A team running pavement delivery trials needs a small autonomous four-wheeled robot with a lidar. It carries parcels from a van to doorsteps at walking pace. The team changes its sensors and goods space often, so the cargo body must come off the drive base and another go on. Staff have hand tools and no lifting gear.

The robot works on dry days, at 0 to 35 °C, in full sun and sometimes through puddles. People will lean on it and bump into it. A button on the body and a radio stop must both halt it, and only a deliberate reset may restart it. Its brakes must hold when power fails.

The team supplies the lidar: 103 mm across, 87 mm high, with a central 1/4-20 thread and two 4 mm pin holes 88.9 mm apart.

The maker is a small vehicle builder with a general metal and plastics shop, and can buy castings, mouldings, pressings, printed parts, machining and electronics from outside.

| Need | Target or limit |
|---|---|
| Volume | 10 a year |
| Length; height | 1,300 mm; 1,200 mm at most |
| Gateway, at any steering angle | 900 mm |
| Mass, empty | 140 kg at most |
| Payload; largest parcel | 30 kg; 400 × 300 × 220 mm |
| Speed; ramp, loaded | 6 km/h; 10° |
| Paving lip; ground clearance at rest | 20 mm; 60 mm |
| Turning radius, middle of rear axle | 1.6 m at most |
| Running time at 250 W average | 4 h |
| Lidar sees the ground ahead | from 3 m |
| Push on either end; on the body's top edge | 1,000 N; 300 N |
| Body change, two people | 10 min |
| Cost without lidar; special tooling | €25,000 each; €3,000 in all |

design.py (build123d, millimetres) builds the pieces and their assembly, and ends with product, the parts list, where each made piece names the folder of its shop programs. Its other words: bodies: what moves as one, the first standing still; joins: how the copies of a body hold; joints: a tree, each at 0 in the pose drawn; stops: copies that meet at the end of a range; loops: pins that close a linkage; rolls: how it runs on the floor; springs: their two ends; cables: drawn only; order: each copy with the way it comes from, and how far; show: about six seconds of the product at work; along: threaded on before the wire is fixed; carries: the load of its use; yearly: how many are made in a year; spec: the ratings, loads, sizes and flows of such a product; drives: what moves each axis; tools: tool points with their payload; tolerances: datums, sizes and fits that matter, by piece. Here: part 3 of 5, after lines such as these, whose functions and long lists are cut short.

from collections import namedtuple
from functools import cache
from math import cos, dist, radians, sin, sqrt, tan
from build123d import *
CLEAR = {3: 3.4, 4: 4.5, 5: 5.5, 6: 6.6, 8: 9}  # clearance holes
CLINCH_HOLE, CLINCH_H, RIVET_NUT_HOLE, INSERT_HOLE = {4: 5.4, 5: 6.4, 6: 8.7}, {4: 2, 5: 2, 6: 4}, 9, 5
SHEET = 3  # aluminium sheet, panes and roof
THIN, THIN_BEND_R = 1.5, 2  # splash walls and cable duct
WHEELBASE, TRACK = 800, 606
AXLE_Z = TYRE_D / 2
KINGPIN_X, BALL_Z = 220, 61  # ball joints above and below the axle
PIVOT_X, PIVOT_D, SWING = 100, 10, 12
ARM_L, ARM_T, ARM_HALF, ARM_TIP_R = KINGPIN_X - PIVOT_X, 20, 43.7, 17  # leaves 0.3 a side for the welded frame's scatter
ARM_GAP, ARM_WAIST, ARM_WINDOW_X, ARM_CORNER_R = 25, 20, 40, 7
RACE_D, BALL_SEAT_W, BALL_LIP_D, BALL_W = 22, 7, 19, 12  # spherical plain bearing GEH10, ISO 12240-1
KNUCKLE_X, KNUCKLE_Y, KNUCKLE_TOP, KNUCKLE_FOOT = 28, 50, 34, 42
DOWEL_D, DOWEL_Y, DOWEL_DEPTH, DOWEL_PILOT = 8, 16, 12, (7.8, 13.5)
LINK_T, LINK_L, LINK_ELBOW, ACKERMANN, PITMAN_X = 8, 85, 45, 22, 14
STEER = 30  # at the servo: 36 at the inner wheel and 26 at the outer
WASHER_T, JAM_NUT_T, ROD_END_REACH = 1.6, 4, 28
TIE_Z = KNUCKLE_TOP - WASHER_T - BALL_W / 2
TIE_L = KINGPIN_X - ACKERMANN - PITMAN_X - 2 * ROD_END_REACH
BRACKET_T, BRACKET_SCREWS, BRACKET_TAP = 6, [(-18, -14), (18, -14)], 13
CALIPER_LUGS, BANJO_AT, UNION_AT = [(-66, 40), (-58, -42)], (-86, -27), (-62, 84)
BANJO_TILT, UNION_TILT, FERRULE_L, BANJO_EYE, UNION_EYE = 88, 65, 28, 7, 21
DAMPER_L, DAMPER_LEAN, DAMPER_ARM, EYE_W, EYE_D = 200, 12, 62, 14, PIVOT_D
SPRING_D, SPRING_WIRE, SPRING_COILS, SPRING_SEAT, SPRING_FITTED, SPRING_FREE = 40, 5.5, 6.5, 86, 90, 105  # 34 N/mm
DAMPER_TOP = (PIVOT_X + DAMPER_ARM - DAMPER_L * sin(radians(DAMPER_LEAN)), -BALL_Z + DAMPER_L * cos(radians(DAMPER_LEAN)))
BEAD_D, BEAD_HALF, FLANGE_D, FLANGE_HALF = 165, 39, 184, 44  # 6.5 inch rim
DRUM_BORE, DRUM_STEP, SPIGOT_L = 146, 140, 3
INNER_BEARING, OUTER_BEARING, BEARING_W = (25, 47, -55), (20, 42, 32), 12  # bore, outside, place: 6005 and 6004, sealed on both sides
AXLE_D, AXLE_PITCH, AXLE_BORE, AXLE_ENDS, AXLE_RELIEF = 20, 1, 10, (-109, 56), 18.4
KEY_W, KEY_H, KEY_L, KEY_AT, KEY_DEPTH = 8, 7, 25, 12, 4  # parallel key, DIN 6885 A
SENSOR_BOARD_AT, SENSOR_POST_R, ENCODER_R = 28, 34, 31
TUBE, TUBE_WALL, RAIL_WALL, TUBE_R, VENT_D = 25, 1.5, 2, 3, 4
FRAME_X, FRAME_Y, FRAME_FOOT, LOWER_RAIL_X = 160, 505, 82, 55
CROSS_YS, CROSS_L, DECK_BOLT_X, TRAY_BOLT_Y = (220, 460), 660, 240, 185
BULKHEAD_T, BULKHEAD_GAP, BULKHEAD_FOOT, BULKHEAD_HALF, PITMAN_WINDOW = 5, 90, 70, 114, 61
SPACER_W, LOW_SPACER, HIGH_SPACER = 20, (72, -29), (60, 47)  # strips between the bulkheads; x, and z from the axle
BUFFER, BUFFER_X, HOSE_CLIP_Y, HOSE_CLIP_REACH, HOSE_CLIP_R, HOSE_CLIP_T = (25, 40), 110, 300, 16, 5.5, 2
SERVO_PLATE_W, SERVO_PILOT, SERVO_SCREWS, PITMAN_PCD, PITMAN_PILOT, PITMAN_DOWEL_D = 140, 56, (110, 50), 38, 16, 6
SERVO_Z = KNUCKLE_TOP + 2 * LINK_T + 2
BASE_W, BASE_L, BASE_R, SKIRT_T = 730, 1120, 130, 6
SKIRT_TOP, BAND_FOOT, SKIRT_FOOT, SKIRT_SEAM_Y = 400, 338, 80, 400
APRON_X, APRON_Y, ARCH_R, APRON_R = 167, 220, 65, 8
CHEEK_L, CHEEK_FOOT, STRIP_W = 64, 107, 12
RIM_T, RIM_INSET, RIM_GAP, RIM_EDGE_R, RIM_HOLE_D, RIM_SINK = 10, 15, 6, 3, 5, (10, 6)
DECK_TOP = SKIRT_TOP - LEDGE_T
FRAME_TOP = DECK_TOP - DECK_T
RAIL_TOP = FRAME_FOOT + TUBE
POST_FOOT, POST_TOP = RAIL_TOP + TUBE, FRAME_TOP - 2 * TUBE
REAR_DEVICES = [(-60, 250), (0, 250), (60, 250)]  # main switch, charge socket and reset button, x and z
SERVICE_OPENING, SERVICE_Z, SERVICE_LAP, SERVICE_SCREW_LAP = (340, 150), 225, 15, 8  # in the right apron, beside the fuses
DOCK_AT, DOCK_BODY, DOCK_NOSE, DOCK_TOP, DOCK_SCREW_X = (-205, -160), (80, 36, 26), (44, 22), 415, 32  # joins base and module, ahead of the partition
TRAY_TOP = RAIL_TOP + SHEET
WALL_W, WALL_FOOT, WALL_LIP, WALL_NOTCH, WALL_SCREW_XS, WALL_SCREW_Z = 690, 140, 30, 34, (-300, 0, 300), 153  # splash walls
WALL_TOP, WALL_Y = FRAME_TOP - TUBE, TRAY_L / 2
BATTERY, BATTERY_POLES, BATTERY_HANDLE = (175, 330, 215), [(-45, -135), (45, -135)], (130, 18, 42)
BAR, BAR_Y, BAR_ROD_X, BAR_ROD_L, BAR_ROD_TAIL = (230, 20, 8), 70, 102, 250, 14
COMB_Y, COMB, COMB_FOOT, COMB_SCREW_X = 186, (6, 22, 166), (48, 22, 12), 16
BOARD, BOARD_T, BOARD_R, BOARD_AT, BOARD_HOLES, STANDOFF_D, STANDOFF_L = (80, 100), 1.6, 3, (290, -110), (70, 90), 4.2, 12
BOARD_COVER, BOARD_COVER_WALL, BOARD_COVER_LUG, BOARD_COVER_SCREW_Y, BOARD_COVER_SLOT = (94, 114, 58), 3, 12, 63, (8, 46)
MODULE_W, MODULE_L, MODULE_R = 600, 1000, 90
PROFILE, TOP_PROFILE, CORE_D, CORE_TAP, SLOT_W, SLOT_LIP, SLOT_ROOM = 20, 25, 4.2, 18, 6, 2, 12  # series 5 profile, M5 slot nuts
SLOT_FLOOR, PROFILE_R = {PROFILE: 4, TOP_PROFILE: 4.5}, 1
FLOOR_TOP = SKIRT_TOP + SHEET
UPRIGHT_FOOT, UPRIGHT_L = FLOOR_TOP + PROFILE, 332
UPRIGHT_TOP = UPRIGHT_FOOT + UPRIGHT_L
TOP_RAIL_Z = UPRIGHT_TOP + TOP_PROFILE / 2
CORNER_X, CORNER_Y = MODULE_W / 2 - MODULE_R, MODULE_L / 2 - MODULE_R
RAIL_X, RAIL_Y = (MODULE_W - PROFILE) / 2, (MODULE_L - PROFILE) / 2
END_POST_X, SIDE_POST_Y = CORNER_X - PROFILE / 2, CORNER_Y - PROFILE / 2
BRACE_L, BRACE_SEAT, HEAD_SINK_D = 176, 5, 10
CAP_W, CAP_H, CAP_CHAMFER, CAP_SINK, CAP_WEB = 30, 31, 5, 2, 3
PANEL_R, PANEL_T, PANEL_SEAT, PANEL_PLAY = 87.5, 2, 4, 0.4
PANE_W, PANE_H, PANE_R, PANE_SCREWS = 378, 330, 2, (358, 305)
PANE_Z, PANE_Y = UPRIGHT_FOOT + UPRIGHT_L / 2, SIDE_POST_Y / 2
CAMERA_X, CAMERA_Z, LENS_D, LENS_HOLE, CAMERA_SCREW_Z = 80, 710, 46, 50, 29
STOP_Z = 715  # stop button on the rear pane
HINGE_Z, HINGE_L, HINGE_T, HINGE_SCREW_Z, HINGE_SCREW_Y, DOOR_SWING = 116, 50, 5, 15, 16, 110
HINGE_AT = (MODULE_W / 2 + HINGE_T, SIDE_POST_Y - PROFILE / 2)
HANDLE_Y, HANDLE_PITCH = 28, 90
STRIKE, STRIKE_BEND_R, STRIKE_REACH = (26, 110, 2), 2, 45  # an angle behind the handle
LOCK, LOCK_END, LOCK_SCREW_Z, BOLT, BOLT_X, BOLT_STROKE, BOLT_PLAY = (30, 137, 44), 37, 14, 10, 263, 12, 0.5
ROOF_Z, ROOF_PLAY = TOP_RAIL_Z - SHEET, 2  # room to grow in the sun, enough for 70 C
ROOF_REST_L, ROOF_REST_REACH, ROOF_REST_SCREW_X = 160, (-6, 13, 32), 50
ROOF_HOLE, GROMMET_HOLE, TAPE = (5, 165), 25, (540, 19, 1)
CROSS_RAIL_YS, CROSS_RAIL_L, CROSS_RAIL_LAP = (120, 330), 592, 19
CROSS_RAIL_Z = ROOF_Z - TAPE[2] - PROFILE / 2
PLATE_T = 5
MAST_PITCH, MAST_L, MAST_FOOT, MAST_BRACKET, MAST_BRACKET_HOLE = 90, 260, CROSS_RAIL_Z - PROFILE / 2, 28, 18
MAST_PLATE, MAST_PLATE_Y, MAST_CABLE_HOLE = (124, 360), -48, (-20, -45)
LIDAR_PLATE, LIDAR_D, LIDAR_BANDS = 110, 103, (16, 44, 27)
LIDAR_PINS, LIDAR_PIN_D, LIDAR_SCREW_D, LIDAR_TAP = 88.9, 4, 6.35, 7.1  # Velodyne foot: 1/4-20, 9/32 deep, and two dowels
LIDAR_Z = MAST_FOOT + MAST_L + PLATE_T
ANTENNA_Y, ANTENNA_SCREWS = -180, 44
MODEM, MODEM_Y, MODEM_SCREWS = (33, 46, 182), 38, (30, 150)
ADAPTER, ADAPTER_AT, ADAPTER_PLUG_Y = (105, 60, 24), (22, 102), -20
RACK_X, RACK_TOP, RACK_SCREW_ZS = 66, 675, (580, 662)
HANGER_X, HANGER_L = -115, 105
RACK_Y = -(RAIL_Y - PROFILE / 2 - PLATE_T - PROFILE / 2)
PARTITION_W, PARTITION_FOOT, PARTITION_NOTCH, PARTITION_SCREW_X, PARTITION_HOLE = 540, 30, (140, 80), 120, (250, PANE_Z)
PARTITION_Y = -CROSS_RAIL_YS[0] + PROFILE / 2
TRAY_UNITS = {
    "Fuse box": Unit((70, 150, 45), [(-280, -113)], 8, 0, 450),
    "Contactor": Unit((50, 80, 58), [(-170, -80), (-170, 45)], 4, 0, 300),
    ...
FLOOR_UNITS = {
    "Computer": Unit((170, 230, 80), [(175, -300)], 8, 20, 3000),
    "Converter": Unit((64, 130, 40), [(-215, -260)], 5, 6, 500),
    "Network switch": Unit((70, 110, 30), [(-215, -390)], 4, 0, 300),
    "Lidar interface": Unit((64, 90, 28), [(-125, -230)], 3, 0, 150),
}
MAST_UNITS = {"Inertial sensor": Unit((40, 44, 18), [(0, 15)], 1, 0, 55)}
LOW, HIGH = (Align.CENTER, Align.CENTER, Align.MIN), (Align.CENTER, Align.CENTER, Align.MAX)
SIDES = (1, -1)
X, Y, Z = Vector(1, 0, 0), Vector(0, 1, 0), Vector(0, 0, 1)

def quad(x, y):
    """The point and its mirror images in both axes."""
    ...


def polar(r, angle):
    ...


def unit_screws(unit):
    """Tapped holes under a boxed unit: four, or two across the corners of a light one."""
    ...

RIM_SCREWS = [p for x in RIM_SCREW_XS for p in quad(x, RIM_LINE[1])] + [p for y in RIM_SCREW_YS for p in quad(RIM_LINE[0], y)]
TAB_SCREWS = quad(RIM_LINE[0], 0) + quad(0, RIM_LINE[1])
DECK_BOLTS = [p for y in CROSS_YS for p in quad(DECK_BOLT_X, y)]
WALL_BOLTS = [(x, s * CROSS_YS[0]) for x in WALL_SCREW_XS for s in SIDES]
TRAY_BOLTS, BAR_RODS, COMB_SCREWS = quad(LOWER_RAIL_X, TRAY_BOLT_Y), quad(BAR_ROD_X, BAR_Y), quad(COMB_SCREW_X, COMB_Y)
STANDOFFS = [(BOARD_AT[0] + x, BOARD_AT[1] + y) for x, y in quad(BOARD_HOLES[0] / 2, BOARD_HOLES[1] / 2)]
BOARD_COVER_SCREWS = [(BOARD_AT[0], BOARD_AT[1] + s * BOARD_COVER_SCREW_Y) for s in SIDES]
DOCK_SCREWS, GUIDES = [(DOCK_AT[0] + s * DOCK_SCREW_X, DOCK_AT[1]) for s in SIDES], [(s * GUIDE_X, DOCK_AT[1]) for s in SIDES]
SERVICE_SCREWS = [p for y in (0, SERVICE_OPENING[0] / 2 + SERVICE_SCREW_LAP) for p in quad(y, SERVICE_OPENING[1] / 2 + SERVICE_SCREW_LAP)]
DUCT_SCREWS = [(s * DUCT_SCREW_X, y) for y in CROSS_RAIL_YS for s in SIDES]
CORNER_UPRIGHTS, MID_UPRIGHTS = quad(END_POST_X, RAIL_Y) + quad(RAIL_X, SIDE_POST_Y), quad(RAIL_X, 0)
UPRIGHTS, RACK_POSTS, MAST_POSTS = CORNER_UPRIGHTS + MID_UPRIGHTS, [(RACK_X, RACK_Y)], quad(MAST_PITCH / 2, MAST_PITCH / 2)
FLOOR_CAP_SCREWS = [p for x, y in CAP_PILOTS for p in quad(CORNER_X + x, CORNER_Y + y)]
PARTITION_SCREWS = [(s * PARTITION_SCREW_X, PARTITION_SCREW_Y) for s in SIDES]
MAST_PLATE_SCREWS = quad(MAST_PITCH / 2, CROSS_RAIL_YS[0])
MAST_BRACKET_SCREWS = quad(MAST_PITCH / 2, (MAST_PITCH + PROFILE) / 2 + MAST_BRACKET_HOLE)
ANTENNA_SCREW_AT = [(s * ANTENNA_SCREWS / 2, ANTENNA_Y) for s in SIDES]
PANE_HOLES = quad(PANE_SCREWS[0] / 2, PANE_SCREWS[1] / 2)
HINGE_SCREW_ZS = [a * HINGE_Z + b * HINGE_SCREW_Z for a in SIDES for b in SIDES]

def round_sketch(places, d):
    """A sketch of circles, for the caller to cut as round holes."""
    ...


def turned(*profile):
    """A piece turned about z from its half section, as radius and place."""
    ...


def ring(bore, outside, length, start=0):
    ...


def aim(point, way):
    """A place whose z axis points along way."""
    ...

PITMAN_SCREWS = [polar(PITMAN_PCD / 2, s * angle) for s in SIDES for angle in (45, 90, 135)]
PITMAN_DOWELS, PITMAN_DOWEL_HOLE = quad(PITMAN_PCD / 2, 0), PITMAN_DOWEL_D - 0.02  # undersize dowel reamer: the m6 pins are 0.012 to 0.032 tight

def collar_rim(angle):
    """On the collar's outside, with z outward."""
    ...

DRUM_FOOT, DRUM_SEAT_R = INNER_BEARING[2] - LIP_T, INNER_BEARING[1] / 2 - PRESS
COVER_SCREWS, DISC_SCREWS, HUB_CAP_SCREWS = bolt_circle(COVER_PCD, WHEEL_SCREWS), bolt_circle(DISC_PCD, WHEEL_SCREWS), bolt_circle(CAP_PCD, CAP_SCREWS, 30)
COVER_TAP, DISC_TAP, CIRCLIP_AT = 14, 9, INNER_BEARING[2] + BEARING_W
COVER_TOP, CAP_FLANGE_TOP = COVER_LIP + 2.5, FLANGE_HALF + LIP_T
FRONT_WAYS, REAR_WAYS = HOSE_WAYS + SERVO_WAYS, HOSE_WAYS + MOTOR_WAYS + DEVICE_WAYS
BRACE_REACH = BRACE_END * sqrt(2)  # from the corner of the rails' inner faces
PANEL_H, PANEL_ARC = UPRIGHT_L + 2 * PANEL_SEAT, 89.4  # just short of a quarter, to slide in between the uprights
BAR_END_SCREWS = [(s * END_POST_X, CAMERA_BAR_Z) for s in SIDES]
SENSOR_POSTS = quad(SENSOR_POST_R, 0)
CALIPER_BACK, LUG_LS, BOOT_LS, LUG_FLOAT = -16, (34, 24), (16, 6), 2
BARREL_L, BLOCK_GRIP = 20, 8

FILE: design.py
def make_door_catch():
    """Magnet catch that twists into a slot like a panel block."""
    face = PROFILE / 2 - SHEET - STRIKE[2]
    with BuildPart() as catch:
        with BuildSketch(Plane.XZ):
            Polygon((0, -9), (26, -9), (26, face), (0, face), (0, 2.9), (-SLOT_LIP, 2.9), (-SLOT_LIP, 5.7), (-2.8, 5.7), (-5, 3.5), (-5, -3.5), (-2.8, -5.7), (-SLOT_LIP, -5.7), (-SLOT_LIP, -2.9), (0, -2.9), align=None)
        extrude(amount=20, both=True)
    return catch.part


LOCK_X, BOLT_L, BOLT_COLLAR = RAIL_X - PROFILE / 2 - LOCK[0] / 2, 40, 5


def make_door_lock():
    """Screwed to the inner face of the middle upright; the bolt runs along y and leaves it at y = 0."""
    end = (Align.CENTER, Align.MAX, Align.CENTER)
    with BuildPart() as lock:
        with Locations((LOCK_X - BOLT_X, 0, 0)):
            Box(*LOCK, align=end)
            fillet(lock.edges().filter_by(Axis.Y), 2)
            with Locations(*[aim((0, -LOCK_END, s * LOCK_SCREW_Z), X) for s in SIDES]):
                Hole(CLEAR[5] / 2)
        Box(BOLT + 0.2, BOLT_L, BOLT + 0.2, align=end, mode=Mode.SUBTRACT)
        with Locations((0, BOLT_STROKE - BOLT_L + BOLT_COLLAR, 0)):
            Box(BOLT + 4.4, BOLT_COLLAR + BOLT_STROKE, BOLT + 4.4, align=end, mode=Mode.SUBTRACT)
    return lock.part


def make_lock_bolt():
    """Sprung out, and drawn in by the solenoid; the closing door pushes it aside by its bevel."""
    r, tail = BOLT / 2, BOLT_STROKE - BOLT_L
    with BuildPart() as bolt:
        with BuildSketch():
            Polygon((-r, tail), (r, tail), (r, BOLT_STROKE - BOLT), (1 - r, BOLT_STROKE), (-r, BOLT_STROKE), align=None)
        extrude(amount=r, both=True)
        with Locations((0, tail + BOLT_COLLAR / 2, 0)):
            Box(BOLT + 4, BOLT_COLLAR, BOLT + 4)
    return bolt.part


def make_hinge_leaf(fixed):
    """The pin is the z axis and the leaves lie on x = -HINGE_T; the fixed leaf has the pin and the stop."""
    side, knuckle = (1 if fixed else -1), HINGE_L / 3
    with BuildPart() as leaf:
        with BuildSketch(Plane.YZ):
            with Locations((side * (10 if fixed else 13), 0)):
                RectangleRounded(19 if fixed else 25, HINGE_L, 3)
            add(round_sketch([(PROFILE / 2 if fixed else -HINGE_SCREW_Y, s * HINGE_SCREW_Z) for s in SIDES], CLEAR[5]), mode=Mode.SUBTRACT)
        extrude(amount=-HINGE_T)
        if fixed:
            with BuildSketch():
                Polygon((0, 0), polar(12, DOOR_SWING - 90), (9, 12), (0, 18), align=None)
            extrude(amount=knuckle / 2, both=True)
            Cylinder(HINGE_T, HINGE_L)
            Cylinder(HINGE_T + 0.2, knuckle + 0.2, mode=Mode.SUBTRACT)
            Cylinder(2, HINGE_L + 2)
        else:
            Cylinder(HINGE_T + 0.2, HINGE_L, mode=Mode.SUBTRACT)
            with Locations((-HINGE_T / 2, -HINGE_T, 0)):
                Box(HINGE_T, 2 * HINGE_T - 1, knuckle)
            Cylinder(HINGE_T, knuckle)
            Hole(2.03)
    return leaf.part

def make_handle():
    """Stands on z = 0 and runs along y."""
    half = HANDLE_PITCH / 2 + 10
    with BuildPart() as handle:
        with BuildSketch(Plane.YZ) as side:
            Polygon((-half, 0), (half, 0), (half - 10, 30), (10 - half, 30), align=None)
            fillet(side.vertices().group_by(Axis.Y)[-1], 10)
            RectangleRounded(2 * half - 36, 48, 4, mode=Mode.SUBTRACT)
        extrude(amount=8, both=True)
        with Locations(*quad(0, HANDLE_PITCH / 2)):
            Cylinder(5 / 2, 12, align=LOW, mode=Mode.SUBTRACT)
            with Locations((0, 0, 15)):
                Cylinder(4.5, 20, align=LOW, mode=Mode.SUBTRACT)  # blind recess in the front; the screw comes from behind
    return handle.part


def make_mast_bracket():
    """Die-cast corner bracket in the angle between z = 0 and x = 0."""
    with BuildPart() as bracket:
        with BuildSketch(Plane.XZ):
            Polygon((0, 0), (MAST_BRACKET, 0), (MAST_BRACKET, PLATE_T), (PLATE_T, MAST_BRACKET), (0, MAST_BRACKET), align=None)
        extrude(amount=PROFILE / 2, both=True)
        with Locations((PLATE_T, 0, PLATE_T)):
            Box(MAST_BRACKET, PROFILE - 6, MAST_BRACKET, align=(Align.MIN, Align.CENTER, Align.MIN), mode=Mode.SUBTRACT)
        with Locations((MAST_BRACKET_HOLE, 0, 0), aim((0, 0, MAST_BRACKET_HOLE), X)):
            Hole(CLEAR[5] / 2)
    return bracket.part


LIDAR_GLAND = (0, LIDAR_D / 2 + 12, LIDAR_BANDS[0] / 2)


def make_lidar_base():
    with BuildPart() as base:
        Cylinder(LIDAR_D / 2, LIDAR_BANDS[0], align=LOW)
        chamfer(base.edges().group_by(Axis.Z)[0], 1)
        Cylinder(6, sum(LIDAR_BANDS[:2]), align=LOW)  # the rotor's shaft
        with Locations(aim(LIDAR_GLAND, Y)):
            Cylinder(5.5, 16, align=HIGH)
        Cylinder(LIDAR_SCREW_D / 2, LIDAR_TAP, align=LOW, mode=Mode.SUBTRACT)
        with Locations(*quad(LIDAR_PINS / 2, 0)):
            Cylinder(LIDAR_PIN_D / 2 + 0.04, 6, align=LOW, mode=Mode.SUBTRACT)
    return base.part


def make_lidar_window():
    return ring(LIDAR_D - 6, LIDAR_D - 1, LIDAR_BANDS[1], LIDAR_BANDS[0])


def make_lidar_cover():
    with BuildPart() as cover:
        with Locations((0, 0, sum(LIDAR_BANDS[:2]))):
            Cylinder(LIDAR_D / 2, LIDAR_BANDS[2], align=LOW)
        fillet(cover.edges().group_by(Axis.Z)[-1], 2.5)
    return cover.part


def make_lidar_rotor():
    with BuildPart() as rotor:
        add(ring(12.06, LIDAR_D - 12, LIDAR_BANDS[1] - 0.4, LIDAR_BANDS[0] + 0.2))
        with Locations(*[aim((s * 16, -35, LIDAR_BANDS[0] + LIDAR_BANDS[1] / 2), -Y) for s in SIDES]):
            Cylinder(13, 20, align=LOW, mode=Mode.SUBTRACT)  # sending and receiving lens
    return rotor.part


CAMERA_L, LENS_L = 44, 33


def make_camera():
    """Its flange lies on z = 0, and the lens looks along +z."""
    r = LENS_D / 2
    with BuildPart() as camera:
        add(turned((0, 0), (r, 0), (r, LENS_L - 1), (r - 1, LENS_L), (r - 3, LENS_L), (r - 3.5, LENS_L - 2), (r - 6, LENS_L - 2), (r - 6.5, LENS_L - 1), (r - 8, LENS_L - 1), (r - 10, LENS_L - 4), (0, LENS_L - 4)))
        with Locations((0, 0, LENS_L - 16)):
            Sphere(16)
        with BuildSketch():
            RectangleRounded(LENS_D + 4, 2 * CAMERA_SCREW_Z + 12, 5)
            add(round_sketch(quad(0, CAMERA_SCREW_Z), CLEAR[4]), mode=Mode.SUBTRACT)
        extrude(amount=-SHEET)
        Box(36, 36, CAMERA_L - 8, align=HIGH)
        Box(14, 8, CAMERA_L, align=HIGH)  # USB plug
    return camera.part


def make_antenna():
    with BuildPart() as antenna:
        Cylinder(33, 20, align=LOW)
        fillet(antenna.edges().group_by(Axis.Z)[-1], 13)
        Cylinder(4, 12, align=HIGH)
        with Locations(*quad(ANTENNA_SCREWS / 2, 0)):
            Cylinder(4 / 2, 8, align=LOW, mode=Mode.SUBTRACT)
    return antenna.part


def make_modem():
    """Stands on z = 0 and lies against x = 0; two aerial sockets on top, ports down its outer face."""
    with BuildPart() as modem:
        Box(*MODEM, align=(Align.MIN, Align.CENTER, Align.MIN))
        fillet(modem.edges().filter_by(Axis.Z), 2)
        with Locations((10, 12, MODEM[2]), (23, -10, MODEM[2])):
            Cylinder(4, 7, align=LOW)
        with Locations(*[(MODEM[0], -11, z) for z in (55, 95, 135)]):
            Box(8, 8, 15, mode=Mode.SUBTRACT)
        with Locations(*[aim((MODEM[0], MAST_PITCH / 2 - MODEM_Y, z), X) for z in MODEM_SCREWS]):
            CounterBoreHole(CLEAR[5] / 2, 5, MODEM[0] - 30)
    return modem.part


ADAPTER_PLUG_L = 48


def make_adapter():
    with BuildPart() as adapter:
        Box(*ADAPTER, align=LOW)
        fillet(adapter.edges().filter_by(Axis.Z), 5)
        chamfer(adapter.edges().group_by(Axis.Z)[-1], 1.5)
        ribs = [(5 - 0.2 * k if k % 2 else 3.2, 28 + 2.5 * k) for k in range(9)]
        with Locations(aim((ADAPTER[0] / 2, ADAPTER_PLUG_Y, ADAPTER[2] / 2), X)):
            add(turned((0, 0), (8, 0), (8, 16), (6, 26), *ribs, (0, ADAPTER_PLUG_L)))  # plug with its ribbed sleeve
    return adapter.part


# ---------------------------------------------------------------- layout, in the order of assembly

places, bodies, joins, order = {}, {"frame": []}, [], []
joints, loops, stops, springs, drives, wheels = [], [], [], [], [], []
where = {}


def xyz(v):
    return [round(c, 3) + 0.0 for c in Vector(v)]


def point(frame, *p):
    return xyz((frame * Pos(*p)).position)


def way(frame, v):
    return xyz((frame * Pos(v)).position - frame.position)


def place(piece, *spots, body="frame"):
    """Sets copies of a piece, and gives their names."""
    names = []
    for spot in spots:
        places.setdefault(piece, []).append(spot)
        names.append(f"{piece}-{len(places[piece])}")
        where[names[-1]] = spot
    bodies.setdefault(body, []).extend(names)
    return names


def put(names, side=None, travel=60):
    """Steps that bring copies in from a side; screws and nuts come along their own axes."""
    ways = {}
    for name in names:
        ways.setdefault(tuple(way(where[name], Z) if side is None else xyz(side)), []).append(name)
    return [{"put": copies, "from": list(v), "travel": travel} for v, copies in ways.items()]


def led(names, *path):
    """A step along several straight moves, from the copies' places outward."""
    return [{"put": names, "path": [xyz(v) for v in path]}]


def first(names):
    return [{"put": names}]


def group(name, steps, side=None, travel=200, path=None):
    move = {"path": [xyz(v) for v in path]} if path else {"from": xyz(side), "travel": travel}
    return [{"group": name, "steps": steps}, {"put": ["@" + name], **move}]


def join(kind, these, those):
    joins.extend([a, b, kind] for a in these for b in those)


def up(spots, z):
    return [Pos(x, y, z) for x, y in spots]


def down(spots, z):
    return [Location((x, y, z), (180, 0, 0)) for x, y in spots]


def facing(origin, z_dir, x_dir):
    return Plane(origin=origin, x_dir=x_dir, z_dir=z_dir).location


FLIP, ALONG_Y, UPRIGHT_TUBE = Rot(180, 0, 0), Rot(0, 0, 90), Rot(0, 90, 0)
AXLES = {"front": Pos(0, -WHEELBASE / 2, AXLE_Z), "rear": Location((0, WHEELBASE / 2, AXLE_Z), (0, 0, 180))}  # +y points to the robot's middle


def lay_frame():
    low, end_z = FRAME_FOOT + TUBE / 2, RAIL_TOP + TUBE / 2
    rails = place("Lower rail", *[Pos(s * LOWER_RAIL_X, 0, low) * ALONG_Y for s in SIDES])
    ends = place("End tube", *[facing((0, s * (FRAME_Y - TUBE / 2), end_z), Y * s, X) for s in SIDES])
    posts = place("Corner post", *[p * UPRIGHT_TUBE for p in up(quad(FRAME_X - TUBE / 2, FRAME_Y - TUBE / 2), (POST_FOOT + POST_TOP) / 2)])
    plates = place("Bulkhead", *[axle * facing((0, s * BULKHEAD_GAP / 2, 0), Y * s, -X * s) for axle in AXLES.values() for s in SIDES])
    spacers = place("Bulkhead spacer", *[AXLES[end] * Pos(s * x, 0, z) for end, (x, z) in (("front", LOW_SPACER), ("rear", LOW_SPACER), ("rear", HIGH_SPACER)) for s in SIDES])
    servo_plate = place("Servo plate", AXLES["front"] * Pos(0, 0, SERVO_Z - LINK_T))
    toe_plate = place("Toe plate", AXLES["rear"] * Pos(0, 0, KNUCKLE_TOP))
    tops = place("Upper rail", *[Pos(s * (FRAME_X - TUBE / 2), 0, POST_TOP + TUBE / 2) * ALONG_Y * FLIP for s in SIDES])
    crosses = place("Cross tube", *up([(0, s * y) for y in CROSS_YS for s in SIDES], FRAME_TOP - TUBE / 2))
    for these, those in ((rails, ends + plates), (tops, plates + crosses), (servo_plate + spacers[:2], plates[:2]), (spacers[2:], plates[2:]), (toe_plate, plates[2:3])):  # MIG fillets
        join("weld", these, those)
    for k, name in enumerate(posts):
        join("weld", [name], [ends[k % 2], tops[k // 2]])
    steps = first(ends[:1]) + put(rails, -Z) + put(ends[1:], Z) + put(plates, Z, 100) + put(spacers[:4], Z, 250) + put(spacers[4:] + servo_plate, Z, 200) + put(toe_plate, -Y)
    steps += put(posts, Z) + put(tops, Z) + put(crosses, Z)
    buffers = [aim((x, y, end_z), (0, y, 0)) for x, y in quad(BUFFER_X, FRAME_Y)]
    clips = [facing((x, y, POST_TOP), -Z, (x, 0, 0)) for x, y in quad(FRAME_X - TUBE / 2, HOSE_CLIP_Y)]
    for spots, tubes in ((up(TRAY_BOLTS, RAIL_TOP), rails), (up(DECK_BOLTS, FRAME_TOP) + down(WALL_BOLTS, WALL_TOP), crosses), (buffers, ends), (clips, tops)):
        nuts = place("Rivet nut", *spots)
        for name in nuts:
            join("crimp", [name], [min(tubes, key=lambda tube: (where[tube].position - where[name].position).length)])
        steps += put(nuts, travel=320)
    steps += put(place("Apron buffer", *buffers)) + put(place("Hose clip", *clips), travel=300)
    return steps + put(place("Frame bolt, locking patch", *[clip * Pos(0, 0, HOSE_CLIP_T) for clip in clips]), travel=300)


def lay_servo():
    axle = AXLES["front"]
    flange = axle * Pos(0, 0, KNUCKLE_TOP + LINK_T)
    case = place("Steering servo", axle * Pos(0, 0, SERVO_Z))
    output = place("Steering servo output", flange, body="pitman arm")
    screws = place("Servo screw, thread lock", *[axle * p for p in up(quad(SERVO_SCREWS[0] / 2, SERVO_SCREWS[1] / 2), SERVO_Z + LINK_T)])
    arm = place("Pitman arm", axle * Pos(0, 0, KNUCKLE_TOP), body="pitman arm")
    arm_screws = place("Pitman screw, thread lock", *[axle * p for p in down(PITMAN_SCREWS, KNUCKLE_TOP)], body="pitman arm")
    dowels = place("Pitman dowel", *[flange * p for p in up(PITMAN_DOWELS, -LINK_T)], body="pitman arm")
    join("press", dowels, arm)
    joints.append({"name": "steering", "type": "hinge", "on": "frame", "moves": "pitman arm", "at": point(flange), "axis": [0, 0, 1], "range": [-STEER, STEER]})
    drives.append({"joint": "steering", "by": case + output, "rated": 52, "peak": 140, "speed": 45, "brake": True})
    steps = put(case + output, Z, 250) + put(screws, travel=200)
    return steps + group("pitman arm", first(arm) + put(dowels, Z, 20), path=[Z * -10, Y * 150]) + put(arm_screws, travel=130)


def lay_wheel(corner, hub, driven):
    """A wheel on its axle; hub has z outward and y up."""
    knuckle, wheel = f"{corner} knuckle", f"{corner} wheel"
    out = Vector(way(hub, Z))

    def at(z):
        return hub * Pos(0, 0, z)

    def bearing(name, sizes):
        inner, outer = place(f"{name} inner ring", at(sizes[2]), body=knuckle), place(f"{name} outer ring", at(sizes[2]), body=wheel)
        join("press", inner, axle)  # a light push fit, which the lock nut clamps
        return inner, outer

    axle, drum, cover = place("Axle", hub, body=knuckle), place("Wheel drum", hub, body=wheel), place("Wheel cover", hub, body=wheel)
    tyre = place("Tyre", facing(hub.position, -X, Y), body=wheel)
    inboard, outboard = bearing("Inboard bearing", INNER_BEARING), bearing("Outboard bearing", OUTER_BEARING)
    circlip = place("Bearing circlip", at(CIRCLIP_AT), body=wheel)
    join("press", inboard[1] + tyre, drum)  # the outer ring also gets retaining compound, as warm aluminium grows away from it
    join("snap", circlip, drum)
    steps = first(drum) + put(sum(inboard, []), out, 120) + put(circlip, out, 110) + put(axle, -out, 130) + put(tyre, out, 110)
    cover_steps = first(cover) + put(place("Bearing wave spring", at(FLANGE_HALF), body=wheel), -out)
    if driven:
        magnets, code_ring = place("Motor magnet ring", hub, body=wheel), place("Encoder ring", at(BEAD_HALF - SPIGOT_L), body=wheel)
        key = place("Stator key", hub * Pos(0, INNER_BEARING[0] / 2 - KEY_DEPTH, KEY_AT), body=knuckle)
        stator, board = place("Motor stator", hub, body=knuckle), place("Hall and encoder board", at(SENSOR_BOARD_AT), body=knuckle)
        board_screws = place("Board screw, locking patch", *[hub * p for p in up(SENSOR_POSTS, SENSOR_BOARD_AT + BOARD_T)], body=knuckle)
        join("glue", magnets, drum)
        join("glue", code_ring, cover)
        sleeve = place("Axle sleeve", at(AXLE_ENDS[0]) * FLIP, body=knuckle)
        join("press", sleeve, axle)
        steps += led(key, Z * 10, out * 70) + put(stator + magnets, out, 110) + put(board, out) + put(board_screws) + put(sleeve)
        cover_steps += put(code_ring, -out)
        drives.append({"joint": wheel, "by": stator + magnets, "rated": 25, "peak": 50, "speed": 660, "brake": True})  # the brake is the wheel's disc
    else:
        steps += put(place("Bearing spacer", at(INNER_BEARING[2] + BEARING_W), body=knuckle), out, 110)
    steps += put(sum(outboard, []), out) + put(place("Axle lock nut", at(FLANGE_HALF), body=knuckle)) + group(f"{corner} cover", cover_steps, out, 60)
    steps += put(place("Cover screw, thread lock", *[hub * p for p in up(COVER_SCREWS, FLANGE_HALF)], body=wheel))
    steps += put(place("Hub cap", hub, body=wheel), out) + put(place("Hub cap screw, locking patch", *[hub * p for p in up(HUB_CAP_SCREWS, CAP_FLANGE_TOP)], body=wheel))
    steps += put(place("Brake disc", at(DRUM_FOOT), body=wheel), -out, 80) + put(place("Disc screw, thread lock", *[hub * p for p in down(DISC_SCREWS, DRUM_FOOT)], body=wheel))
    joints.append({"name": wheel, "type": "hinge", "on": knuckle, "moves": wheel, "at": point(hub), "axis": [1, 0, 0]})
    wheels.append([wheel, tyre[0]])
    return group(wheel, steps, out, 150)


hose_ends, hubs = {}, {}


def lay_corner(corner, axle, s):
    """The steps for one corner's suspension, and those for its wheel and brake. In side, +x points outward and s * y toward the robot's middle."""
    side = axle * Rot(0, 0, 90 - 90 * s)
    out, aft, pin_axis = Vector(way(side, X)), Vector(way(axle, Y)), way(side, Y)
    knuckle, lower, upper, tie = (f"{corner} {part}" for part in ("knuckle", "lower wishbone", "upper wishbone", "tie rod"))
    damper, rod = f"{corner} damper", f"{corner} damper rod"
    king = side * Pos(KINGPIN_X, 0, 0)

    def pivot(x, z, screw="Pivot screw", half=BULKHEAD_GAP / 2 + BULKHEAD_T, body="frame"):
        names = place(screw, side * aim((x, s * half, z), Y * s), body=body), place("Pivot nut", side * aim((x, -s * half, z), -Y * s), body=body)
        return put(names[0], travel=2 * half + 20) + put(names[1], travel=14)

    def arm(piece, body, z):
        spot = side * Pos(PIVOT_X, 0, z) * (FLIP if z < 0 else Location())
        names = place(piece, spot, body=body)
        bushes = place("Wishbone bush", *[spot * aim((0, a * ARM_HALF, 0), Y * a) for a in SIDES], body=body)
        race, ball = place("Ball joint race", spot * Pos(ARM_L, 0, 0), body=body), place("Ball joint ball", spot * Pos(ARM_L, 0, 0), body=knuckle)
        join("press", bushes + race, names)  # the bushes come oversize and are drawn as fitted
        steps = group(body, first(names) + put(bushes, travel=30) + put(race + ball, way(spot, Z), 30), way(spot, Z), 40)
        return steps + put(place("Kingpin screw, thread lock", spot * Pos(ARM_L, 0, BALL_W / 2), body=knuckle))  # 30 N m

    # The damper hangs from its top eye first
    strut = side * Pos(PIVOT_X + DAMPER_ARM, 0, -BALL_Z) * Rot(0, -DAMPER_LEAN, 0)
    shell, shaft = place("Damper body", strut, body=damper), place("Damper rod", strut, body=rod)
    spring, collar = place("Spring", strut * Pos(0, 0, SPRING_SEAT), body=damper), place("Spring collar", strut * Pos(0, 0, SPRING_SEAT + SPRING_FITTED), body=rod)
    lock = place("Collar set screw", where[collar[0]] * collar_rim(0), body=rod)
    eye_spacers = place("Damper spacer", *[strut * aim((0, a * EYE_W / 2, DAMPER_L), Y * a) for a in SIDES], body=rod)
    eye_bush = place("Damper bush", strut * aim((0, 0, 0), Y), body=damper)
    join("press", eye_spacers, shaft)
    join("press", eye_bush, shell)  # the bush comes oversize and is drawn as fitted
    steps = group(damper, first(shell + shaft) + put(eye_bush, travel=20) + put(spring, travel=140) + put(collar) + put(lock) + put(eye_spacers, travel=20), out) + pivot(*DAMPER_TOP)

    # Knuckle with steering arm, caliper bracket, hose union and both wishbones, which slide in round the damper
    plate = king * facing((KNUCKLE_X / 2, 0, 0), X, Y)  # x along the side's y, y up, z outward

    def inboard(at, depth=0, tilt=0):
        """On the bracket's inboard face, z inward, with x turned from forward toward up."""
        forward, rise = polar(1, tilt)
        return plate * facing((s * at[0], at[1], -depth), -Z, (-s * forward, rise, 0))

    banjo_at, union_at = inboard(BANJO_AT, -CALIPER_BACK, BANJO_TILT), inboard(UNION_AT, 0, -UNION_TILT)
    union = put(place("Hose union", union_at, body=knuckle)) + put(place("Slide pin screw, thread lock", inboard(UNION_AT, LUG_LS[0]), body=knuckle))
    block, dowels = place("Knuckle", king, body=knuckle), place("Knuckle dowel", *[king * p for p in up(quad(0, DOWEL_Y), KNUCKLE_TOP - DOWEL_DEPTH)], body=knuckle)
    lever = place("Steering arm", king * Pos(0, 0, KNUCKLE_TOP + LINK_T / 2) * Rot(90 - 90 * s, 0, 0), body=knuckle)
    bracket = place("Caliper bracket", plate * Pos(0, 0, BRACKET_T / 2) * Rot(0, 90 - 90 * s, 0), body=knuckle)
    screws = place("Bracket screw, thread lock", *[plate * p for p in up(BRACKET_SCREWS, BRACKET_T)], body=knuckle)
    ball_spacers = place("Ball spacer", *[king * aim((0, 0, a * KNUCKLE_FOOT), Z * a) for a in SIDES], body=knuckle)
    join("press", dowels + ball_spacers[1:], block)  # the dowels are m6 in H7, drawn at the nominal size
    join("press", ball_spacers[:1], lever)
    linkage = first(block) + put(dowels) + put(lever, Z) + put(ball_spacers, travel=20) + put(bracket, out) + put(screws) + union
    steps += group(knuckle, linkage + arm("Lower wishbone", lower, -BALL_Z) + arm("Upper wishbone", upper, BALL_Z), out)
    steps += pivot(PIVOT_X, -BALL_Z) + pivot(PIVOT_X, BALL_Z) + pivot(PIVOT_X + DAMPER_ARM, -BALL_Z, "Lower damper screw", ARM_WAIST, lower)

    # Tie rod; it brings its screws along, and they carry the washers
    inner_body = "pitman arm" if corner.startswith("front") else "frame"
    eyes = [(side * Pos(KINGPIN_X - ACKERMANN, s * LINK_L, TIE_Z) * Rot(0, 0, 180), knuckle), (side * Pos(PITMAN_X, s * LINK_L, TIE_Z), inner_body)]
    tie_steps = first(place("Tie rod", eyes[1][0] * aim((ROD_END_REACH + TIE_L / 2, 0, 0), X), body=tie))
    for eye, body in eyes:
        end = place("Rod end", eye, body=tie) + place("Rod end ball", eye, body=body)
        nut = place("Tie rod nut", eye * aim((ROD_END_REACH, 0, 0), -X), body=tie)
        tie_steps += group(end[0], first(end) + put(nut, way(eye, X), 30), way(eye, -X), 30)
        tie_steps += put(place("Rod end screw, thread lock", eye * Pos(0, 0, -BALL_W / 2) * FLIP, body=body), travel=40)
        tie_steps += put(place("Rod end washer", eye * Pos(0, 0, BALL_W / 2), body=body), travel=20)
    steps += group(tie, tie_steps, path=[Z * -14, aft * 80])

    # Wheel and brake
    hubs[corner] = hub = side * facing((TRACK / 2, 0, 0), X, Y)
    wheel_steps = lay_wheel(corner, hub, corner.startswith("rear"))
    wheel_steps += put(place("Axle lock nut", king * aim((-KNUCKLE_X / 2, 0, 0), -X), body=knuckle), travel=13)
    caliper, banjo = place("Left caliper" if s > 0 else "Right caliper", plate, body=knuckle), place("Banjo fitting", banjo_at, body=knuckle)
    for level, (x, y) in zip(("Upper", "Lower"), CALIPER_LUGS):
        caliper += place(f"{level} slide pin", plate * Pos(s * x, y), body=knuckle) + place("Caliper boot" if level == "Upper" else "Lower caliper boot", plate * Pos(s * x, y), body=knuckle)
    wheel_steps += group(f"{corner} caliper", first(caliper) + put(banjo, travel=30), -aft, 60)
    for piece, lug, length in zip(("Slide pin screw, thread lock", "Caliper screw, thread lock"), CALIPER_LUGS, LUG_LS):
        wheel_steps += put(place(piece, inboard(lug, length), body=knuckle), travel=length + 10)
    hose_ends[corner] = banjo_at, union_at, side, s

    ball_low, top_eye = point(king, 0, 0, -BALL_Z), point(strut, 0, 0, DAMPER_L)
    lift = way(side, -Y)
    joints.extend([
        {"name": f"{corner} suspension", "type": "hinge", "on": "frame", "moves": lower, "at": point(side, PIVOT_X, 0, -BALL_Z), "axis": lift, "range": [-SWING, SWING]},
        {"name": upper, "type": "hinge", "on": "frame", "moves": upper, "at": point(side, PIVOT_X, 0, BALL_Z), "axis": lift},
        {"name": f"{corner} kingpin", "type": "ball", "on": lower, "moves": knuckle, "at": ball_low, "axis": [0, 0, 1]},
        {"name": tie, "type": "ball", "on": knuckle, "moves": tie, "at": point(eyes[0][0]), "axis": [0, 0, 1]},
        {"name": f"{corner} damper eye", "type": "hinge", "on": "frame", "moves": rod, "at": top_eye, "axis": lift},
        {"name": damper, "type": "slide", "on": rod, "moves": damper, "at": top_eye, "axis": way(strut, Z)},
    ])
    loops.extend([
        {"between": [knuckle, upper], "type": "ball", "at": point(king, 0, 0, BALL_Z), "axis": [0, 0, 1]},
        {"between": [tie, inner_body], "type": "ball", "at": point(eyes[1][0]), "axis": [0, 0, 1]},
        {"between": [damper, lower], "at": point(strut), "axis": pin_axis},
    ])
    stops.extend({"joint": f"{corner} suspension", "at": a * SWING, "between": shell + shaft} for a in SIDES)
    springs.append({"copy": spring[0], "from": [damper, point(strut, 0, 0, SPRING_SEAT)], "to": [rod, point(strut, 0, 0, SPRING_SEAT + SPRING_FITTED)]})
    return steps, wheel_steps


def lay_units(units, z, thickness, turn=Location()):
    """Boxed units on a plate, each screwed on from the plate's other side."""
    steps = []
    for name, unit in units.items():
        spots = [Pos(x, y, z) * turn for x, y in unit.places]
        steps += put(place(name, *spots))
        steps += put(place("Unit screw, locking patch" if thickness == SHEET else "Sensor screw, locking patch", *[spot * p for spot in spots for p in down(unit_screws(unit), -thickness)]), travel=20)
    return steps


def pressed(piece, spots, sheet):
    names = place(piece, *spots)
    join("press", names, sheet)
    return names


def lay_tray():
    tray = place("Tray", Pos(0, 0, RAIL_TOP))
    board_z, board_turn = RAIL_TOP + STANDOFF_L, Rot(0, 0, 180)
    wall_nuts = [aim((x, s * (WALL_Y - SHEET), WALL_SCREW_Z), -Y * s) for x in WALL_SCREW_XS for s in SIDES]
    steps = first(tray) + put(pressed("Clinch nut M6", down(BAR_RODS, RAIL_TOP), tray) + pressed("Clinch nut M4", down(BOARD_COVER_SCREWS, RAIL_TOP), tray) + pressed("Clinch nut M5", wall_nuts, tray))
    steps += put(pressed("Standoff", up(STANDOFFS, RAIL_TOP), tray), -Z)
    steps += put(place("Controller board", Pos(*BOARD_AT, board_z) * board_turn)) + put(place("Board screw, locking patch", *up(STANDOFFS, board_z + BOARD_T))) + lay_units(TRAY_UNITS, TRAY_TOP, SHEET)
    steps += put(place("Board cover", Pos(*BOARD_AT, TRAY_TOP) * board_turn), travel=80) + put(place("Unit screw, locking patch", *up(BOARD_COVER_SCREWS, TRAY_TOP + BOARD_COVER_WALL)), travel=80)
    combs = place("Cable comb", *[Rot(0, 0, turn) * Pos(0, COMB_Y, TRAY_TOP) for turn in (0, 180)])
    steps += put(combs) + put(place("Tapping screw", *down(COMB_SCREWS, RAIL_TOP)))
    steps = group("tray", steps, path=[Z * 8, X * 760])
    return steps + put(place("Frame bolt, locking patch", *up(TRAY_BOLTS, TRAY_TOP)), travel=330)


def lay_walls():
    steps = []
    for s, end, ways in ((-1, "Front", FRONT_WAYS), (1, "Rear", REAR_WAYS)):
        wall = place(f"{end} splash wall", Rot(0, 0, 90 - 90 * s) * Pos(0, WALL_Y, 0))
        grommets = place("Wall grommet", *[aim((x, s * WALL_Y, z), Y * s) for x, z in ways])
        steps += group(f"{end.lower()} wall", first(wall) + put(grommets), path=[Y * 4 * s, Z * -(TUBE + 2), X * 760])
        steps += put(place("Wall screw, locking patch", *[aim((x, s * (WALL_Y + THIN), WALL_SCREW_Z), Y * s) for x in WALL_SCREW_XS]), travel=30)
    return steps + put(place("Frame bolt, locking patch", *down(WALL_BOLTS, WALL_TOP - THIN)), travel=300)


def lay_battery():
    """Each rod goes dry into its clinch nut, and a lock nut jams it from below: locking fluid would crack the battery's case."""
    top = TRAY_TOP + BATTERY[2]
    steps = put(place("Battery", Pos(0, 0, TRAY_TOP)), travel=320) + put(place("Battery rod", *up(BAR_RODS, RAIL_TOP - BAR_ROD_TAIL + BAR_ROD_L)), travel=300)
    steps += put(place("Battery nut", *down(BAR_RODS, RAIL_TOP - CLINCH_H[6])))
    return steps + put(place("Battery bar", *up(quad(0, BAR_Y), top)), travel=100) + put(place("Battery nut", *up(BAR_RODS, top + BAR[2])))


def panel_mount(piece, spot, thickness):
    return put(place(piece, spot), travel=40) + put(place("Panel nut", spot * Pos(0, 0, -thickness) * FLIP), travel=24)


def lay_covers():
    deck = place("Deck", Pos(0, 0, FRAME_TOP))
    steps = first(deck) + put(pressed("Clinch nut M5", down(RIM_SCREWS + TAB_SCREWS, FRAME_TOP), deck))
    steps += put(place("Module socket", Pos(*DOCK_AT, FRAME_TOP)), -Z) + put(place("Unit screw, locking patch", *up(DOCK_SCREWS, DECK_TOP)))
    steps += put(place("Guide pin", *up(GUIDES, DECK_TOP))) + put(place("Frame bolt, locking patch", *down(GUIDES, FRAME_TOP)))
    steps += put(seal := place("Hatch seal", Pos(0, 0, DECK_TOP)))
    join("glue", seal, deck)
    steps = group("deck", steps, Z, 80) + put(place("Frame bolt, locking patch", *up(DECK_BOLTS, DECK_TOP)))
    ledge, walls = place("Ledge", Pos(0, 0, DECK_TOP)), place("Skirt", Location()) + place("Rear skirt", Location())
    cheeks = place("Cheek", *[facing((x, y, CHEEK_FOOT), X * (1 if y < 0 else -1), Y * (1 if y < 0 else -1)) for x, y in quad(APRON_X - SKIRT_T / 2, BASE_L / 2 - SKIRT_T)])
    strips = place("Edge strip", *[facing((x, y, SKIRT_FOOT + APRON_R), Y * (1 if x > 0 else -1), X * (-1 if x > 0 else 1)) for x, y in quad(BASE_W / 2 - SKIRT_T, APRON_Y - SKIRT_T / 2)])
    join("glue", walls + cheeks + strips, ledge)  # solvent cement
    join("glue", walls[:1], walls[1:] + cheeks[1::2] + strips)
    join("glue", walls[1:], cheeks[::2])
    shell = first(ledge) + put(walls[:1], -Z) + put(walls[1:], -Z) + put(cheeks + strips, -Z, 330)
    switch, socket, reset = (facing((x, BASE_L / 2, z), Y, -X) for x, z in REAR_DEVICES)
    service = facing((-BASE_W / 2, 0, SERVICE_Z), -X, -Y)
    shell += put(pressed("Service insert", [service * p for p in up(SERVICE_SCREWS, 0)], walls[:1]), travel=20)
    for piece, spot in (("Main switch", switch), ("Charge socket", socket), ("Reset button", reset)):
        shell += panel_mount(piece, spot, SKIRT_T)
    steps += group("skirt", shell, Z, 350)
    for piece, spot in (("Main switch block", switch), ("Reset contact block", reset)):
        steps += led(place(piece, spot * Pos(0, 0, BLOCK_GRIP - BARREL_L)), Y * -12, Z * -60, Y * 16, Z * -150, Y * 100)
    steps += put(place("Service cover", service)) + put(place("Service cover screw, locking patch", *[service * p for p in up(SERVICE_SCREWS, SHEET)]))
    return steps + put(place("Rim", Pos(0, 0, SKIRT_TOP))) + put(place("Rim screw, locking patch", *up(RIM_SCREWS, SKIRT_TOP + RIM_T - RIM_SINK[1])))


def slot_nuts(spots, along, travel):
    """Slid into their slots from an end; each spot lies on the profile's face, as point and outward direction."""
    names = place("Slot nut", *[facing(p, normal, along) for p, normal in spots])
    return [step for name in sorted(names, key=lambda n: where[n].position.dot(along)) for step in put([name], along, travel)]


def slot_screws(piece, spots, thickness, travel=25):
    return put(place(piece, *[aim(Vector(p) + normal * thickness, normal) for p, normal in spots]), travel=travel)


QUARTERS = [Location((x, y, 0), (0, 0, turn)) for (x, y), turn in zip(quad(CORNER_X, CORNER_Y), (0, 270, 90, 180))]
LIDAR_AT = Pos(0, 0, LIDAR_Z)
SENSOR_TURN = Rot(0, 180, 0)

def lay_top_frame():
    """Top rails, braces, cross rails and the mast's foot, built aside."""
    inner = (RAIL_X - TOP_PROFILE / 2, RAIL_Y - TOP_PROFILE / 2)
    side_seats = [((x, y, TOP_RAIL_Z), X * (-1 if x > 0 else 1)) for x, y in quad(inner[0], inner[1] - BRACE_REACH)]
    end_seats = [((x, y, TOP_RAIL_Z), Y * (-1 if y > 0 else 1)) for x, y in quad(inner[0] - BRACE_REACH, inner[1])]
    hangers = [((x, y, UPRIGHT_TOP), -Z) for row in CROSS_RAIL_YS for x, y in quad(RAIL_X, row)]
    plate_seats = [((x, y, MAST_FOOT), -Z) for x, y in MAST_PLATE_SCREWS]
    duct_seats = [((x, y, MAST_FOOT), -Z) for x, y in DUCT_SCREWS]
    crosses = place("Cross rail", *up([(0, s * y) for y in CROSS_RAIL_YS for s in SIDES], CROSS_RAIL_Z))
    steps = first(place("Mast plate", Pos(0, 0, MAST_FOOT - PLATE_T))) + put(place("Lidar grommet", Pos(*MAST_CABLE_HOLE, MAST_FOOT - PLATE_T))) + put(crosses[:2], Z)
    steps += slot_nuts(plate_seats + duct_seats[:2], X, 400) + slot_nuts(PARTITION_SEATS, X, 450) + slot_screws("Slot screw, locking patch", plate_seats, PLATE_T)
    steps += put(place("Top side rail", *[p * ALONG_Y for p in up(quad(RAIL_X, 0), TOP_RAIL_Z)])) + put(crosses[2:], -Z) + slot_nuts(duct_seats[2:], X, 400)
    steps += slot_nuts(hangers + side_seats, Y, 830) + slot_screws("Cross rail screw, locking patch", hangers, UPRIGHT_TOP - MAST_FOOT)
    braces = [facing((x, y, TOP_RAIL_Z), Z, (-1 if y > 0 else 1, 1 if x > 0 else -1, 0)) for x, y in quad(inner[0] - BRACE_REACH / 2, inner[1] - BRACE_REACH / 2)]
    steps += put(place("Brace", *braces)) + slot_screws("Slot screw, locking patch", side_seats, BRACE_SEAT, 40)
    steps += put(place("Top end rail", *up(quad(0, RAIL_Y), TOP_RAIL_Z))) + slot_nuts(end_seats, X, 400) + slot_screws("Slot screw, locking patch", end_seats, BRACE_SEAT, 40)
    rests = [Rot(0, 0, turn) * Pos(0, -RAIL_Y, UPRIGHT_TOP) for turn in (0, 180)]
    rest_seats = [((x, y, UPRIGHT_TOP), -Z) for x, y in quad(ROOF_REST_SCREW_X, RAIL_Y)]
    steps += slot_nuts(rest_seats, X, 280) + put(place("Roof rest", *rests), -Z) + slot_screws("Slot screw, locking patch", rest_seats, PLATE_T)
    tapes = place("Roof tape", *[where[name] * Pos(0, 0, PROFILE / 2) for name in crosses])
    for name, carrier in zip(tapes, crosses):
        join("glue", [name], [carrier])
    steps += put(tapes) + lay_units(MAST_UNITS, MAST_FOOT - PLATE_T, PLATE_T, SENSOR_TURN)
    steps += put(place("Satellite antenna", Pos(0, ANTENNA_Y, MAST_FOOT))) + put(place("Sensor screw, locking patch", *down(ANTENNA_SCREW_AT, MAST_FOOT - PLATE_T)))
    steps += put(place("Mast post", *up(MAST_POSTS, MAST_FOOT))) + put(place("Post screw, locking patch", *down(MAST_POSTS, MAST_FOOT - PLATE_T)))
    feet = [((x, y, MAST_FOOT + MAST_BRACKET_HOLE), Y * (1 if y > 0 else -1)) for x, y in quad(MAST_PITCH / 2, (MAST_PITCH + PROFILE) / 2)]
    steps += slot_nuts(feet, Z, MAST_L) + put(place("Mast bracket", *[facing((x, y, MAST_FOOT), Z, normal) for (x, y, _), normal in feet]))
    steps += put(place("Slot screw, locking patch", *up(MAST_BRACKET_SCREWS, MAST_FOOT + PLATE_T))) + slot_screws("Slot screw, locking patch", feet, PLATE_T, 20)
    return steps + put(place("Cable duct", Pos(0, 0, MAST_FOOT)), -Z, 80) + slot_screws("Duct screw, locking patch", duct_seats, THIN)


PARTITION_SEATS = [((s * PARTITION_SCREW_X, PARTITION_Y, CROSS_RAIL_Z), Y) for s in SIDES]
CAMERAS = [facing((s * CAMERA_X, RACK_Y - PROFILE / 2, CAMERA_Z), -Y, X) for s in SIDES]
PANES = [("Front window", facing((0, -RAIL_Y, PANE_Z), -Y, X)), ("Rear pane", facing((0, RAIL_Y, PANE_Z), Y, -X)), ("Side pane", facing((RAIL_X, -PANE_Y, PANE_Z), X, Y))]
PANES += [("Side pane", facing((-RAIL_X, s * PANE_Y, PANE_Z), -X, -Y)) for s in SIDES]
PANE_SEAT = PROFILE / 2 - SHEET


def lay_door():
    opening = facing((RAIL_X, PANE_Y, PANE_Z), X, Y)
    door = place("Door", opening * Pos(0, 0, PANE_SEAT), body="door")
    grip = opening * Pos(HANDLE_Y - PANE_Y, 0, 0)
    strike, bolt = place("Strike plate", grip * Pos(0, 0, PANE_SEAT) * FLIP, body="door"), ["Lock bolt-1"]
    steps = first(door) + put(strike, -X) + put(place("Handle", grip * Pos(0, 0, PROFILE / 2), body="door"))
    steps += put(place("Door screw, locking patch", *[grip * p for p in down(quad(0, HANDLE_PITCH / 2), PANE_SEAT - STRIKE[2])], body="door"))
    leaves = []
    for s in SIDES:
        pin = Pos(*HINGE_AT, PANE_Z + s * HINGE_Z)
        leaves.append(place("Hinge", pin) + place("Hinge leaf", pin, body="door"))
        steps += put(leaves[-1], X)
    row = HINGE_AT[1] - HINGE_SCREW_Y
    steps += put(place("Door screw, locking patch", *[aim((HINGE_AT[0], row, PANE_Z + z), X) for z in HINGE_SCREW_ZS], body="door"))
    steps += put(place("Door nut", *[aim((RAIL_X + PANE_SEAT, row, PANE_Z + z), -X) for z in HINGE_SCREW_ZS], body="door"))
    joints.append({"name": "door", "type": "hinge", "on": "frame", "moves": "door", "at": [*HINGE_AT, PANE_Z], "axis": [0, 0, 1], "range": [0, DOOR_SWING], "after": {"door lock": BOLT_STROKE}, "holds_by": bolt + strike})
    stops.extend([{"joint": "door", "at": 0, "between": ["Magnet catch-1", *strike]}, {"joint": "door", "at": DOOR_SWING, "between": leaves[0]}])
    steps = group("door", steps, X, 60)
    steps[-1]["aside"] = {bolt[0]: [0, -BOLT_STROKE, 0]}
    return steps + slot_screws("Slot screw, locking patch", HINGE_SEATS, HINGE_T)


def lay_lock():
    """The magnet only draws the door to; the bolt holds it against the goods and against strangers."""
    lock = place("Door lock", LOCK_AT) + place("Lock bolt", LOCK_AT, body="lock bolt")
    joints.append({"name": "door lock", "type": "slide", "on": "frame", "moves": "lock bolt", "at": point(LOCK_AT), "axis": [0, -1, 0], "range": [0, BOLT_STROKE]})
    stops.extend({"joint": "door lock", "at": end, "between": lock} for end in (0, BOLT_STROKE))
    drives.append({"joint": "door lock", "by": lock, "rated": 8, "peak": 15, "speed": 100})
    return put(lock, -X) + slot_screws("Bottom rail screw, locking patch", LOCK_SEATS, LOCK[0], 50)


HINGE_SEATS = [((MODULE_W / 2, SIDE_POST_Y, PANE_Z + z), X) for z in HINGE_SCREW_ZS]
LOCK_AT, LOCK_SEATS = Pos(BOLT_X, LOCK_END, PANE_Z), [((RAIL_X - PROFILE / 2, 0, PANE_Z + s * LOCK_SCREW_Z), -X) for s in SIDES]
MODEM_AT = Pos((MAST_PITCH + PROFILE) / 2, MODEM_Y, ROOF_Z + SHEET)
ADAPTER_PLACE = Pos(*ADAPTER_AT, ROOF_Z + SHEET)
STOP_AT = facing((0, MODULE_L / 2, STOP_Z), Y, -X)


def lay_lidar():
    steps = first(plate := place("Lidar plate", Pos(0, 0, LIDAR_Z - PLATE_T)))
    steps += put(pressed("Lidar dowel", up(quad(LIDAR_PINS / 2, 0), LIDAR_Z - PLATE_T), plate))
    base, rotor = place("Lidar base", LIDAR_AT), place("Lidar rotor", LIDAR_AT, body="lidar rotor")
    steps += put(base + rotor + place("Lidar window", LIDAR_AT) + place("Lidar cover", LIDAR_AT))
    under = LIDAR_AT * Pos(0, 0, -PLATE_T - WASHER_T)
    steps += group("lidar screw", first(place("Lidar screw, locking patch", under * FLIP)) + put(place("Lidar washer", under), travel=20), -Z, 30)
    joints.append({"name": "lidar", "type": "hinge", "on": "frame", "moves": "lidar rotor", "at": point(LIDAR_AT, 0, 0, LIDAR_BANDS[0]), "axis": [0, 0, 1]})
    drives.append({"joint": "lidar", "by": base + rotor, "rated": 0.02, "peak": 0.05, "speed": 3600})
    return group("lidar", steps, Z, 30) + put(place("Lidar plate screw, locking patch", *up(MAST_POSTS, LIDAR_Z)), travel=110)


def lay_module():
    floor = place("Floor", Pos(0, 0, SKIRT_TOP))
    steps = first(floor) + put(pressed("Clinch nut M5", down(PARTITION_SCREWS, SKIRT_TOP), floor)) + lay_units(FLOOR_UNITS, FLOOR_TOP, SHEET)
    steps += put(place("Module plug", Pos(*DOCK_AT, FLOOR_TOP))) + put(place("Unit screw, locking patch", *down(DOCK_SCREWS, SKIRT_TOP)))
    middle = FLOOR_TOP + PROFILE / 2
    steps += put(place("Bottom end rail", *up(quad(0, RAIL_Y), middle)) + place("Bottom side rail", *[p * ALONG_Y for p in up(quad(RAIL_X, 0), middle)]))
    steps += put(place("Bottom cap", *[Pos(0, 0, FLOOR_TOP) * q for q in QUARTERS])) + put(place("Tapping screw", *down(FLOOR_CAP_SCREWS, SKIRT_TOP)))
    uprights = place("Upright", *up(UPRIGHTS, UPRIGHT_FOOT))
    steps += put(uprights) + put(place("Bottom rail screw, locking patch", *down(UPRIGHTS, SKIRT_TOP)))
    steps += put(place("Rack post", *up(RACK_POSTS, FLOOR_TOP))) + put(place("Post screw, locking patch", *down(RACK_POSTS, SKIRT_TOP)))

    # What goes into the uprights' slots while they are open
    def clip(piece, spot):
        names = place(piece, spot)
        join("clamp", names, [min(uprights, key=lambda u: dist(xyz(where[u].position)[:2], xyz(spot.position)[:2]))])
        return put(names, Z, UPRIGHT_L)

    for z in (-PANE_SCREWS[1] / 2, PANE_SCREWS[1] / 2):
        for _, opening in PANES:
            for s in SIDES:
                steps += clip("Panel block", opening * Pos(-s * (PANE_W / 2 + 1), z, 0) * Rot(0, 0, 90 - 90 * s))
    steps += clip("Magnet catch", facing((RAIL_X, PROFILE / 2, PANE_Z), X, Y))
    rack_seats, hanger_seats = ([((x, RACK_Y - PROFILE / 2, z), -Y) for z in RACK_SCREW_ZS] for x in (RACK_X, HANGER_X))
    bar_seats = [((x, PROFILE / 2 - RAIL_Y, z), Y) for x, z in BAR_END_SCREWS]
    steps += slot_nuts(rack_seats + bar_seats + HINGE_SEATS + LOCK_SEATS, Z, UPRIGHT_L)

    # Cameras and partition
    rack_face = facing((0, RACK_Y - PROFILE / 2, 0), -Y, X)
    steps += put(place("Inner plate", rack_face), travel=80) + slot_screws("Short slot screw, locking patch", rack_seats[:1], SHEET)
    steps += [{"put": place("Camera bar", rack_face), "from": [0, 0, 1], "travel": 150}] + slot_screws("Slot screw, locking patch", rack_seats[1:] + bar_seats, PLATE_T)
    steps += group("hanger", first(place("Rack hanger", Pos(HANGER_X, RACK_Y, RACK_TOP - HANGER_L))) + slot_nuts(hanger_seats, Z, HANGER_L), Y, 60)
    steps += slot_screws("Slot screw, locking patch", hanger_seats[1:], PLATE_T) + slot_screws("Short slot screw, locking patch", hanger_seats[:1], SHEET)
    steps += put(place("Camera", *CAMERAS), Y) + put(place("Camera screw, locking patch", *[c * p for c in CAMERAS for p in down(quad(0, CAMERA_SCREW_Z), -SHEET)]))
    grommet = place("Grommet", aim((PARTITION_HOLE[0], PARTITION_Y, PARTITION_HOLE[1]), Y))
    steps += group("partition", first(place("Partition", Pos(0, PARTITION_Y, FLOOR_TOP))) + put(grommet), Z, 380)
    steps += put(place("Short slot screw, locking patch", *up(PARTITION_SCREWS, FLOOR_TOP + SHEET))) + lay_lock()

    # Corner panels, top frame and caps
    steps += put(place("Corner panel", *[Pos(0, 0, UPRIGHT_FOOT - PANEL_SEAT) * q * Rot(0, 0, (90 - PANEL_ARC) / 2) for q in QUARTERS]), travel=PANEL_H + 10)
    steps += group("top frame", lay_top_frame(), Z, 120) + slot_screws("Short slot screw, locking patch", PARTITION_SEATS, SHEET)
    steps += put(place("Top cap", *[Pos(0, 0, UPRIGHT_TOP) * q for q in QUARTERS])) + put(place("Top cap sleeve", *up(CORNER_UPRIGHTS, TOP_RAIL_Z + SLOT_FLOOR[TOP_PROFILE])))
    steps += put(place("Top cap screw, locking patch", *up(CORNER_UPRIGHTS, UPRIGHT_TOP + CAP_H - CAP_SINK)))
    steps += put(place("Top rail screw, locking patch", *up(MID_UPRIGHTS, TOP_RAIL_Z + SLOT_FLOOR[TOP_PROFILE])))

    # Roof and mast head
    roof, adapter = place("Roof", Pos(0, 0, ROOF_Z)), place("Modem adapter", ADAPTER_PLACE)
    join("glue", roof, [name for name in where if name.startswith("Roof tape")] + adapter)  # the adapter sticks on a pad of the same tape
    modem_seats = [(point(MODEM_AT, 0, MAST_PITCH / 2 - MODEM_Y, z), X) for z in MODEM_SCREWS]
    steps += put(roof, travel=MAST_L) + put(place("Grommet", Pos(*ROOF_HOLE, ROOF_Z))) + put(adapter) + slot_nuts(modem_seats, Z, MAST_L) + put(place("Radio modem", MODEM_AT), X) + slot_screws("Bottom rail screw, locking patch", modem_seats, 30, 50)
    steps += lay_lidar()

    # Panes and door
    stop = panel_mount("Emergency stop button", STOP_AT, SHEET) + put(place("Stop contact block", STOP_AT * Pos(0, 0, BLOCK_GRIP - BARREL_L)), -Y)
    for piece, opening in PANES:
        sheet = place(piece, opening * Pos(0, 0, PANE_SEAT))
        steps += group("rear pane", first(sheet) + stop, Y, 80) if piece == "Rear pane" else put(sheet)
        steps += put(place("Pane screw, locking patch", *[opening * p for p in up(PANE_HOLES, PROFILE / 2)]))
    steps = group("module", steps, Z, 60)
    tabs = [facing((x, y, SKIRT_TOP + RIM_T), Z, Vector(x, y).normalized()) for x, y in TAB_SCREWS]
    for tab in tabs:
        outward = Vector(way(tab, X)) * 80
        steps += led(place("Module tab", tab), outward)
        steps += led(place("Tab washer", tab * Pos(0, 0, SHEET)), Z * 40, outward) + led(place("Tab screw, locking patch", tab * Pos(0, 0, SHEET + 1)), Z * 40, outward)
    return steps + lay_door()


CORNERS = {"front left": ("front", 1), "front right": ("front", -1), "rear right": ("rear", 1), "rear left": ("rear", -1)}
chassis = lay_frame() + lay_servo()
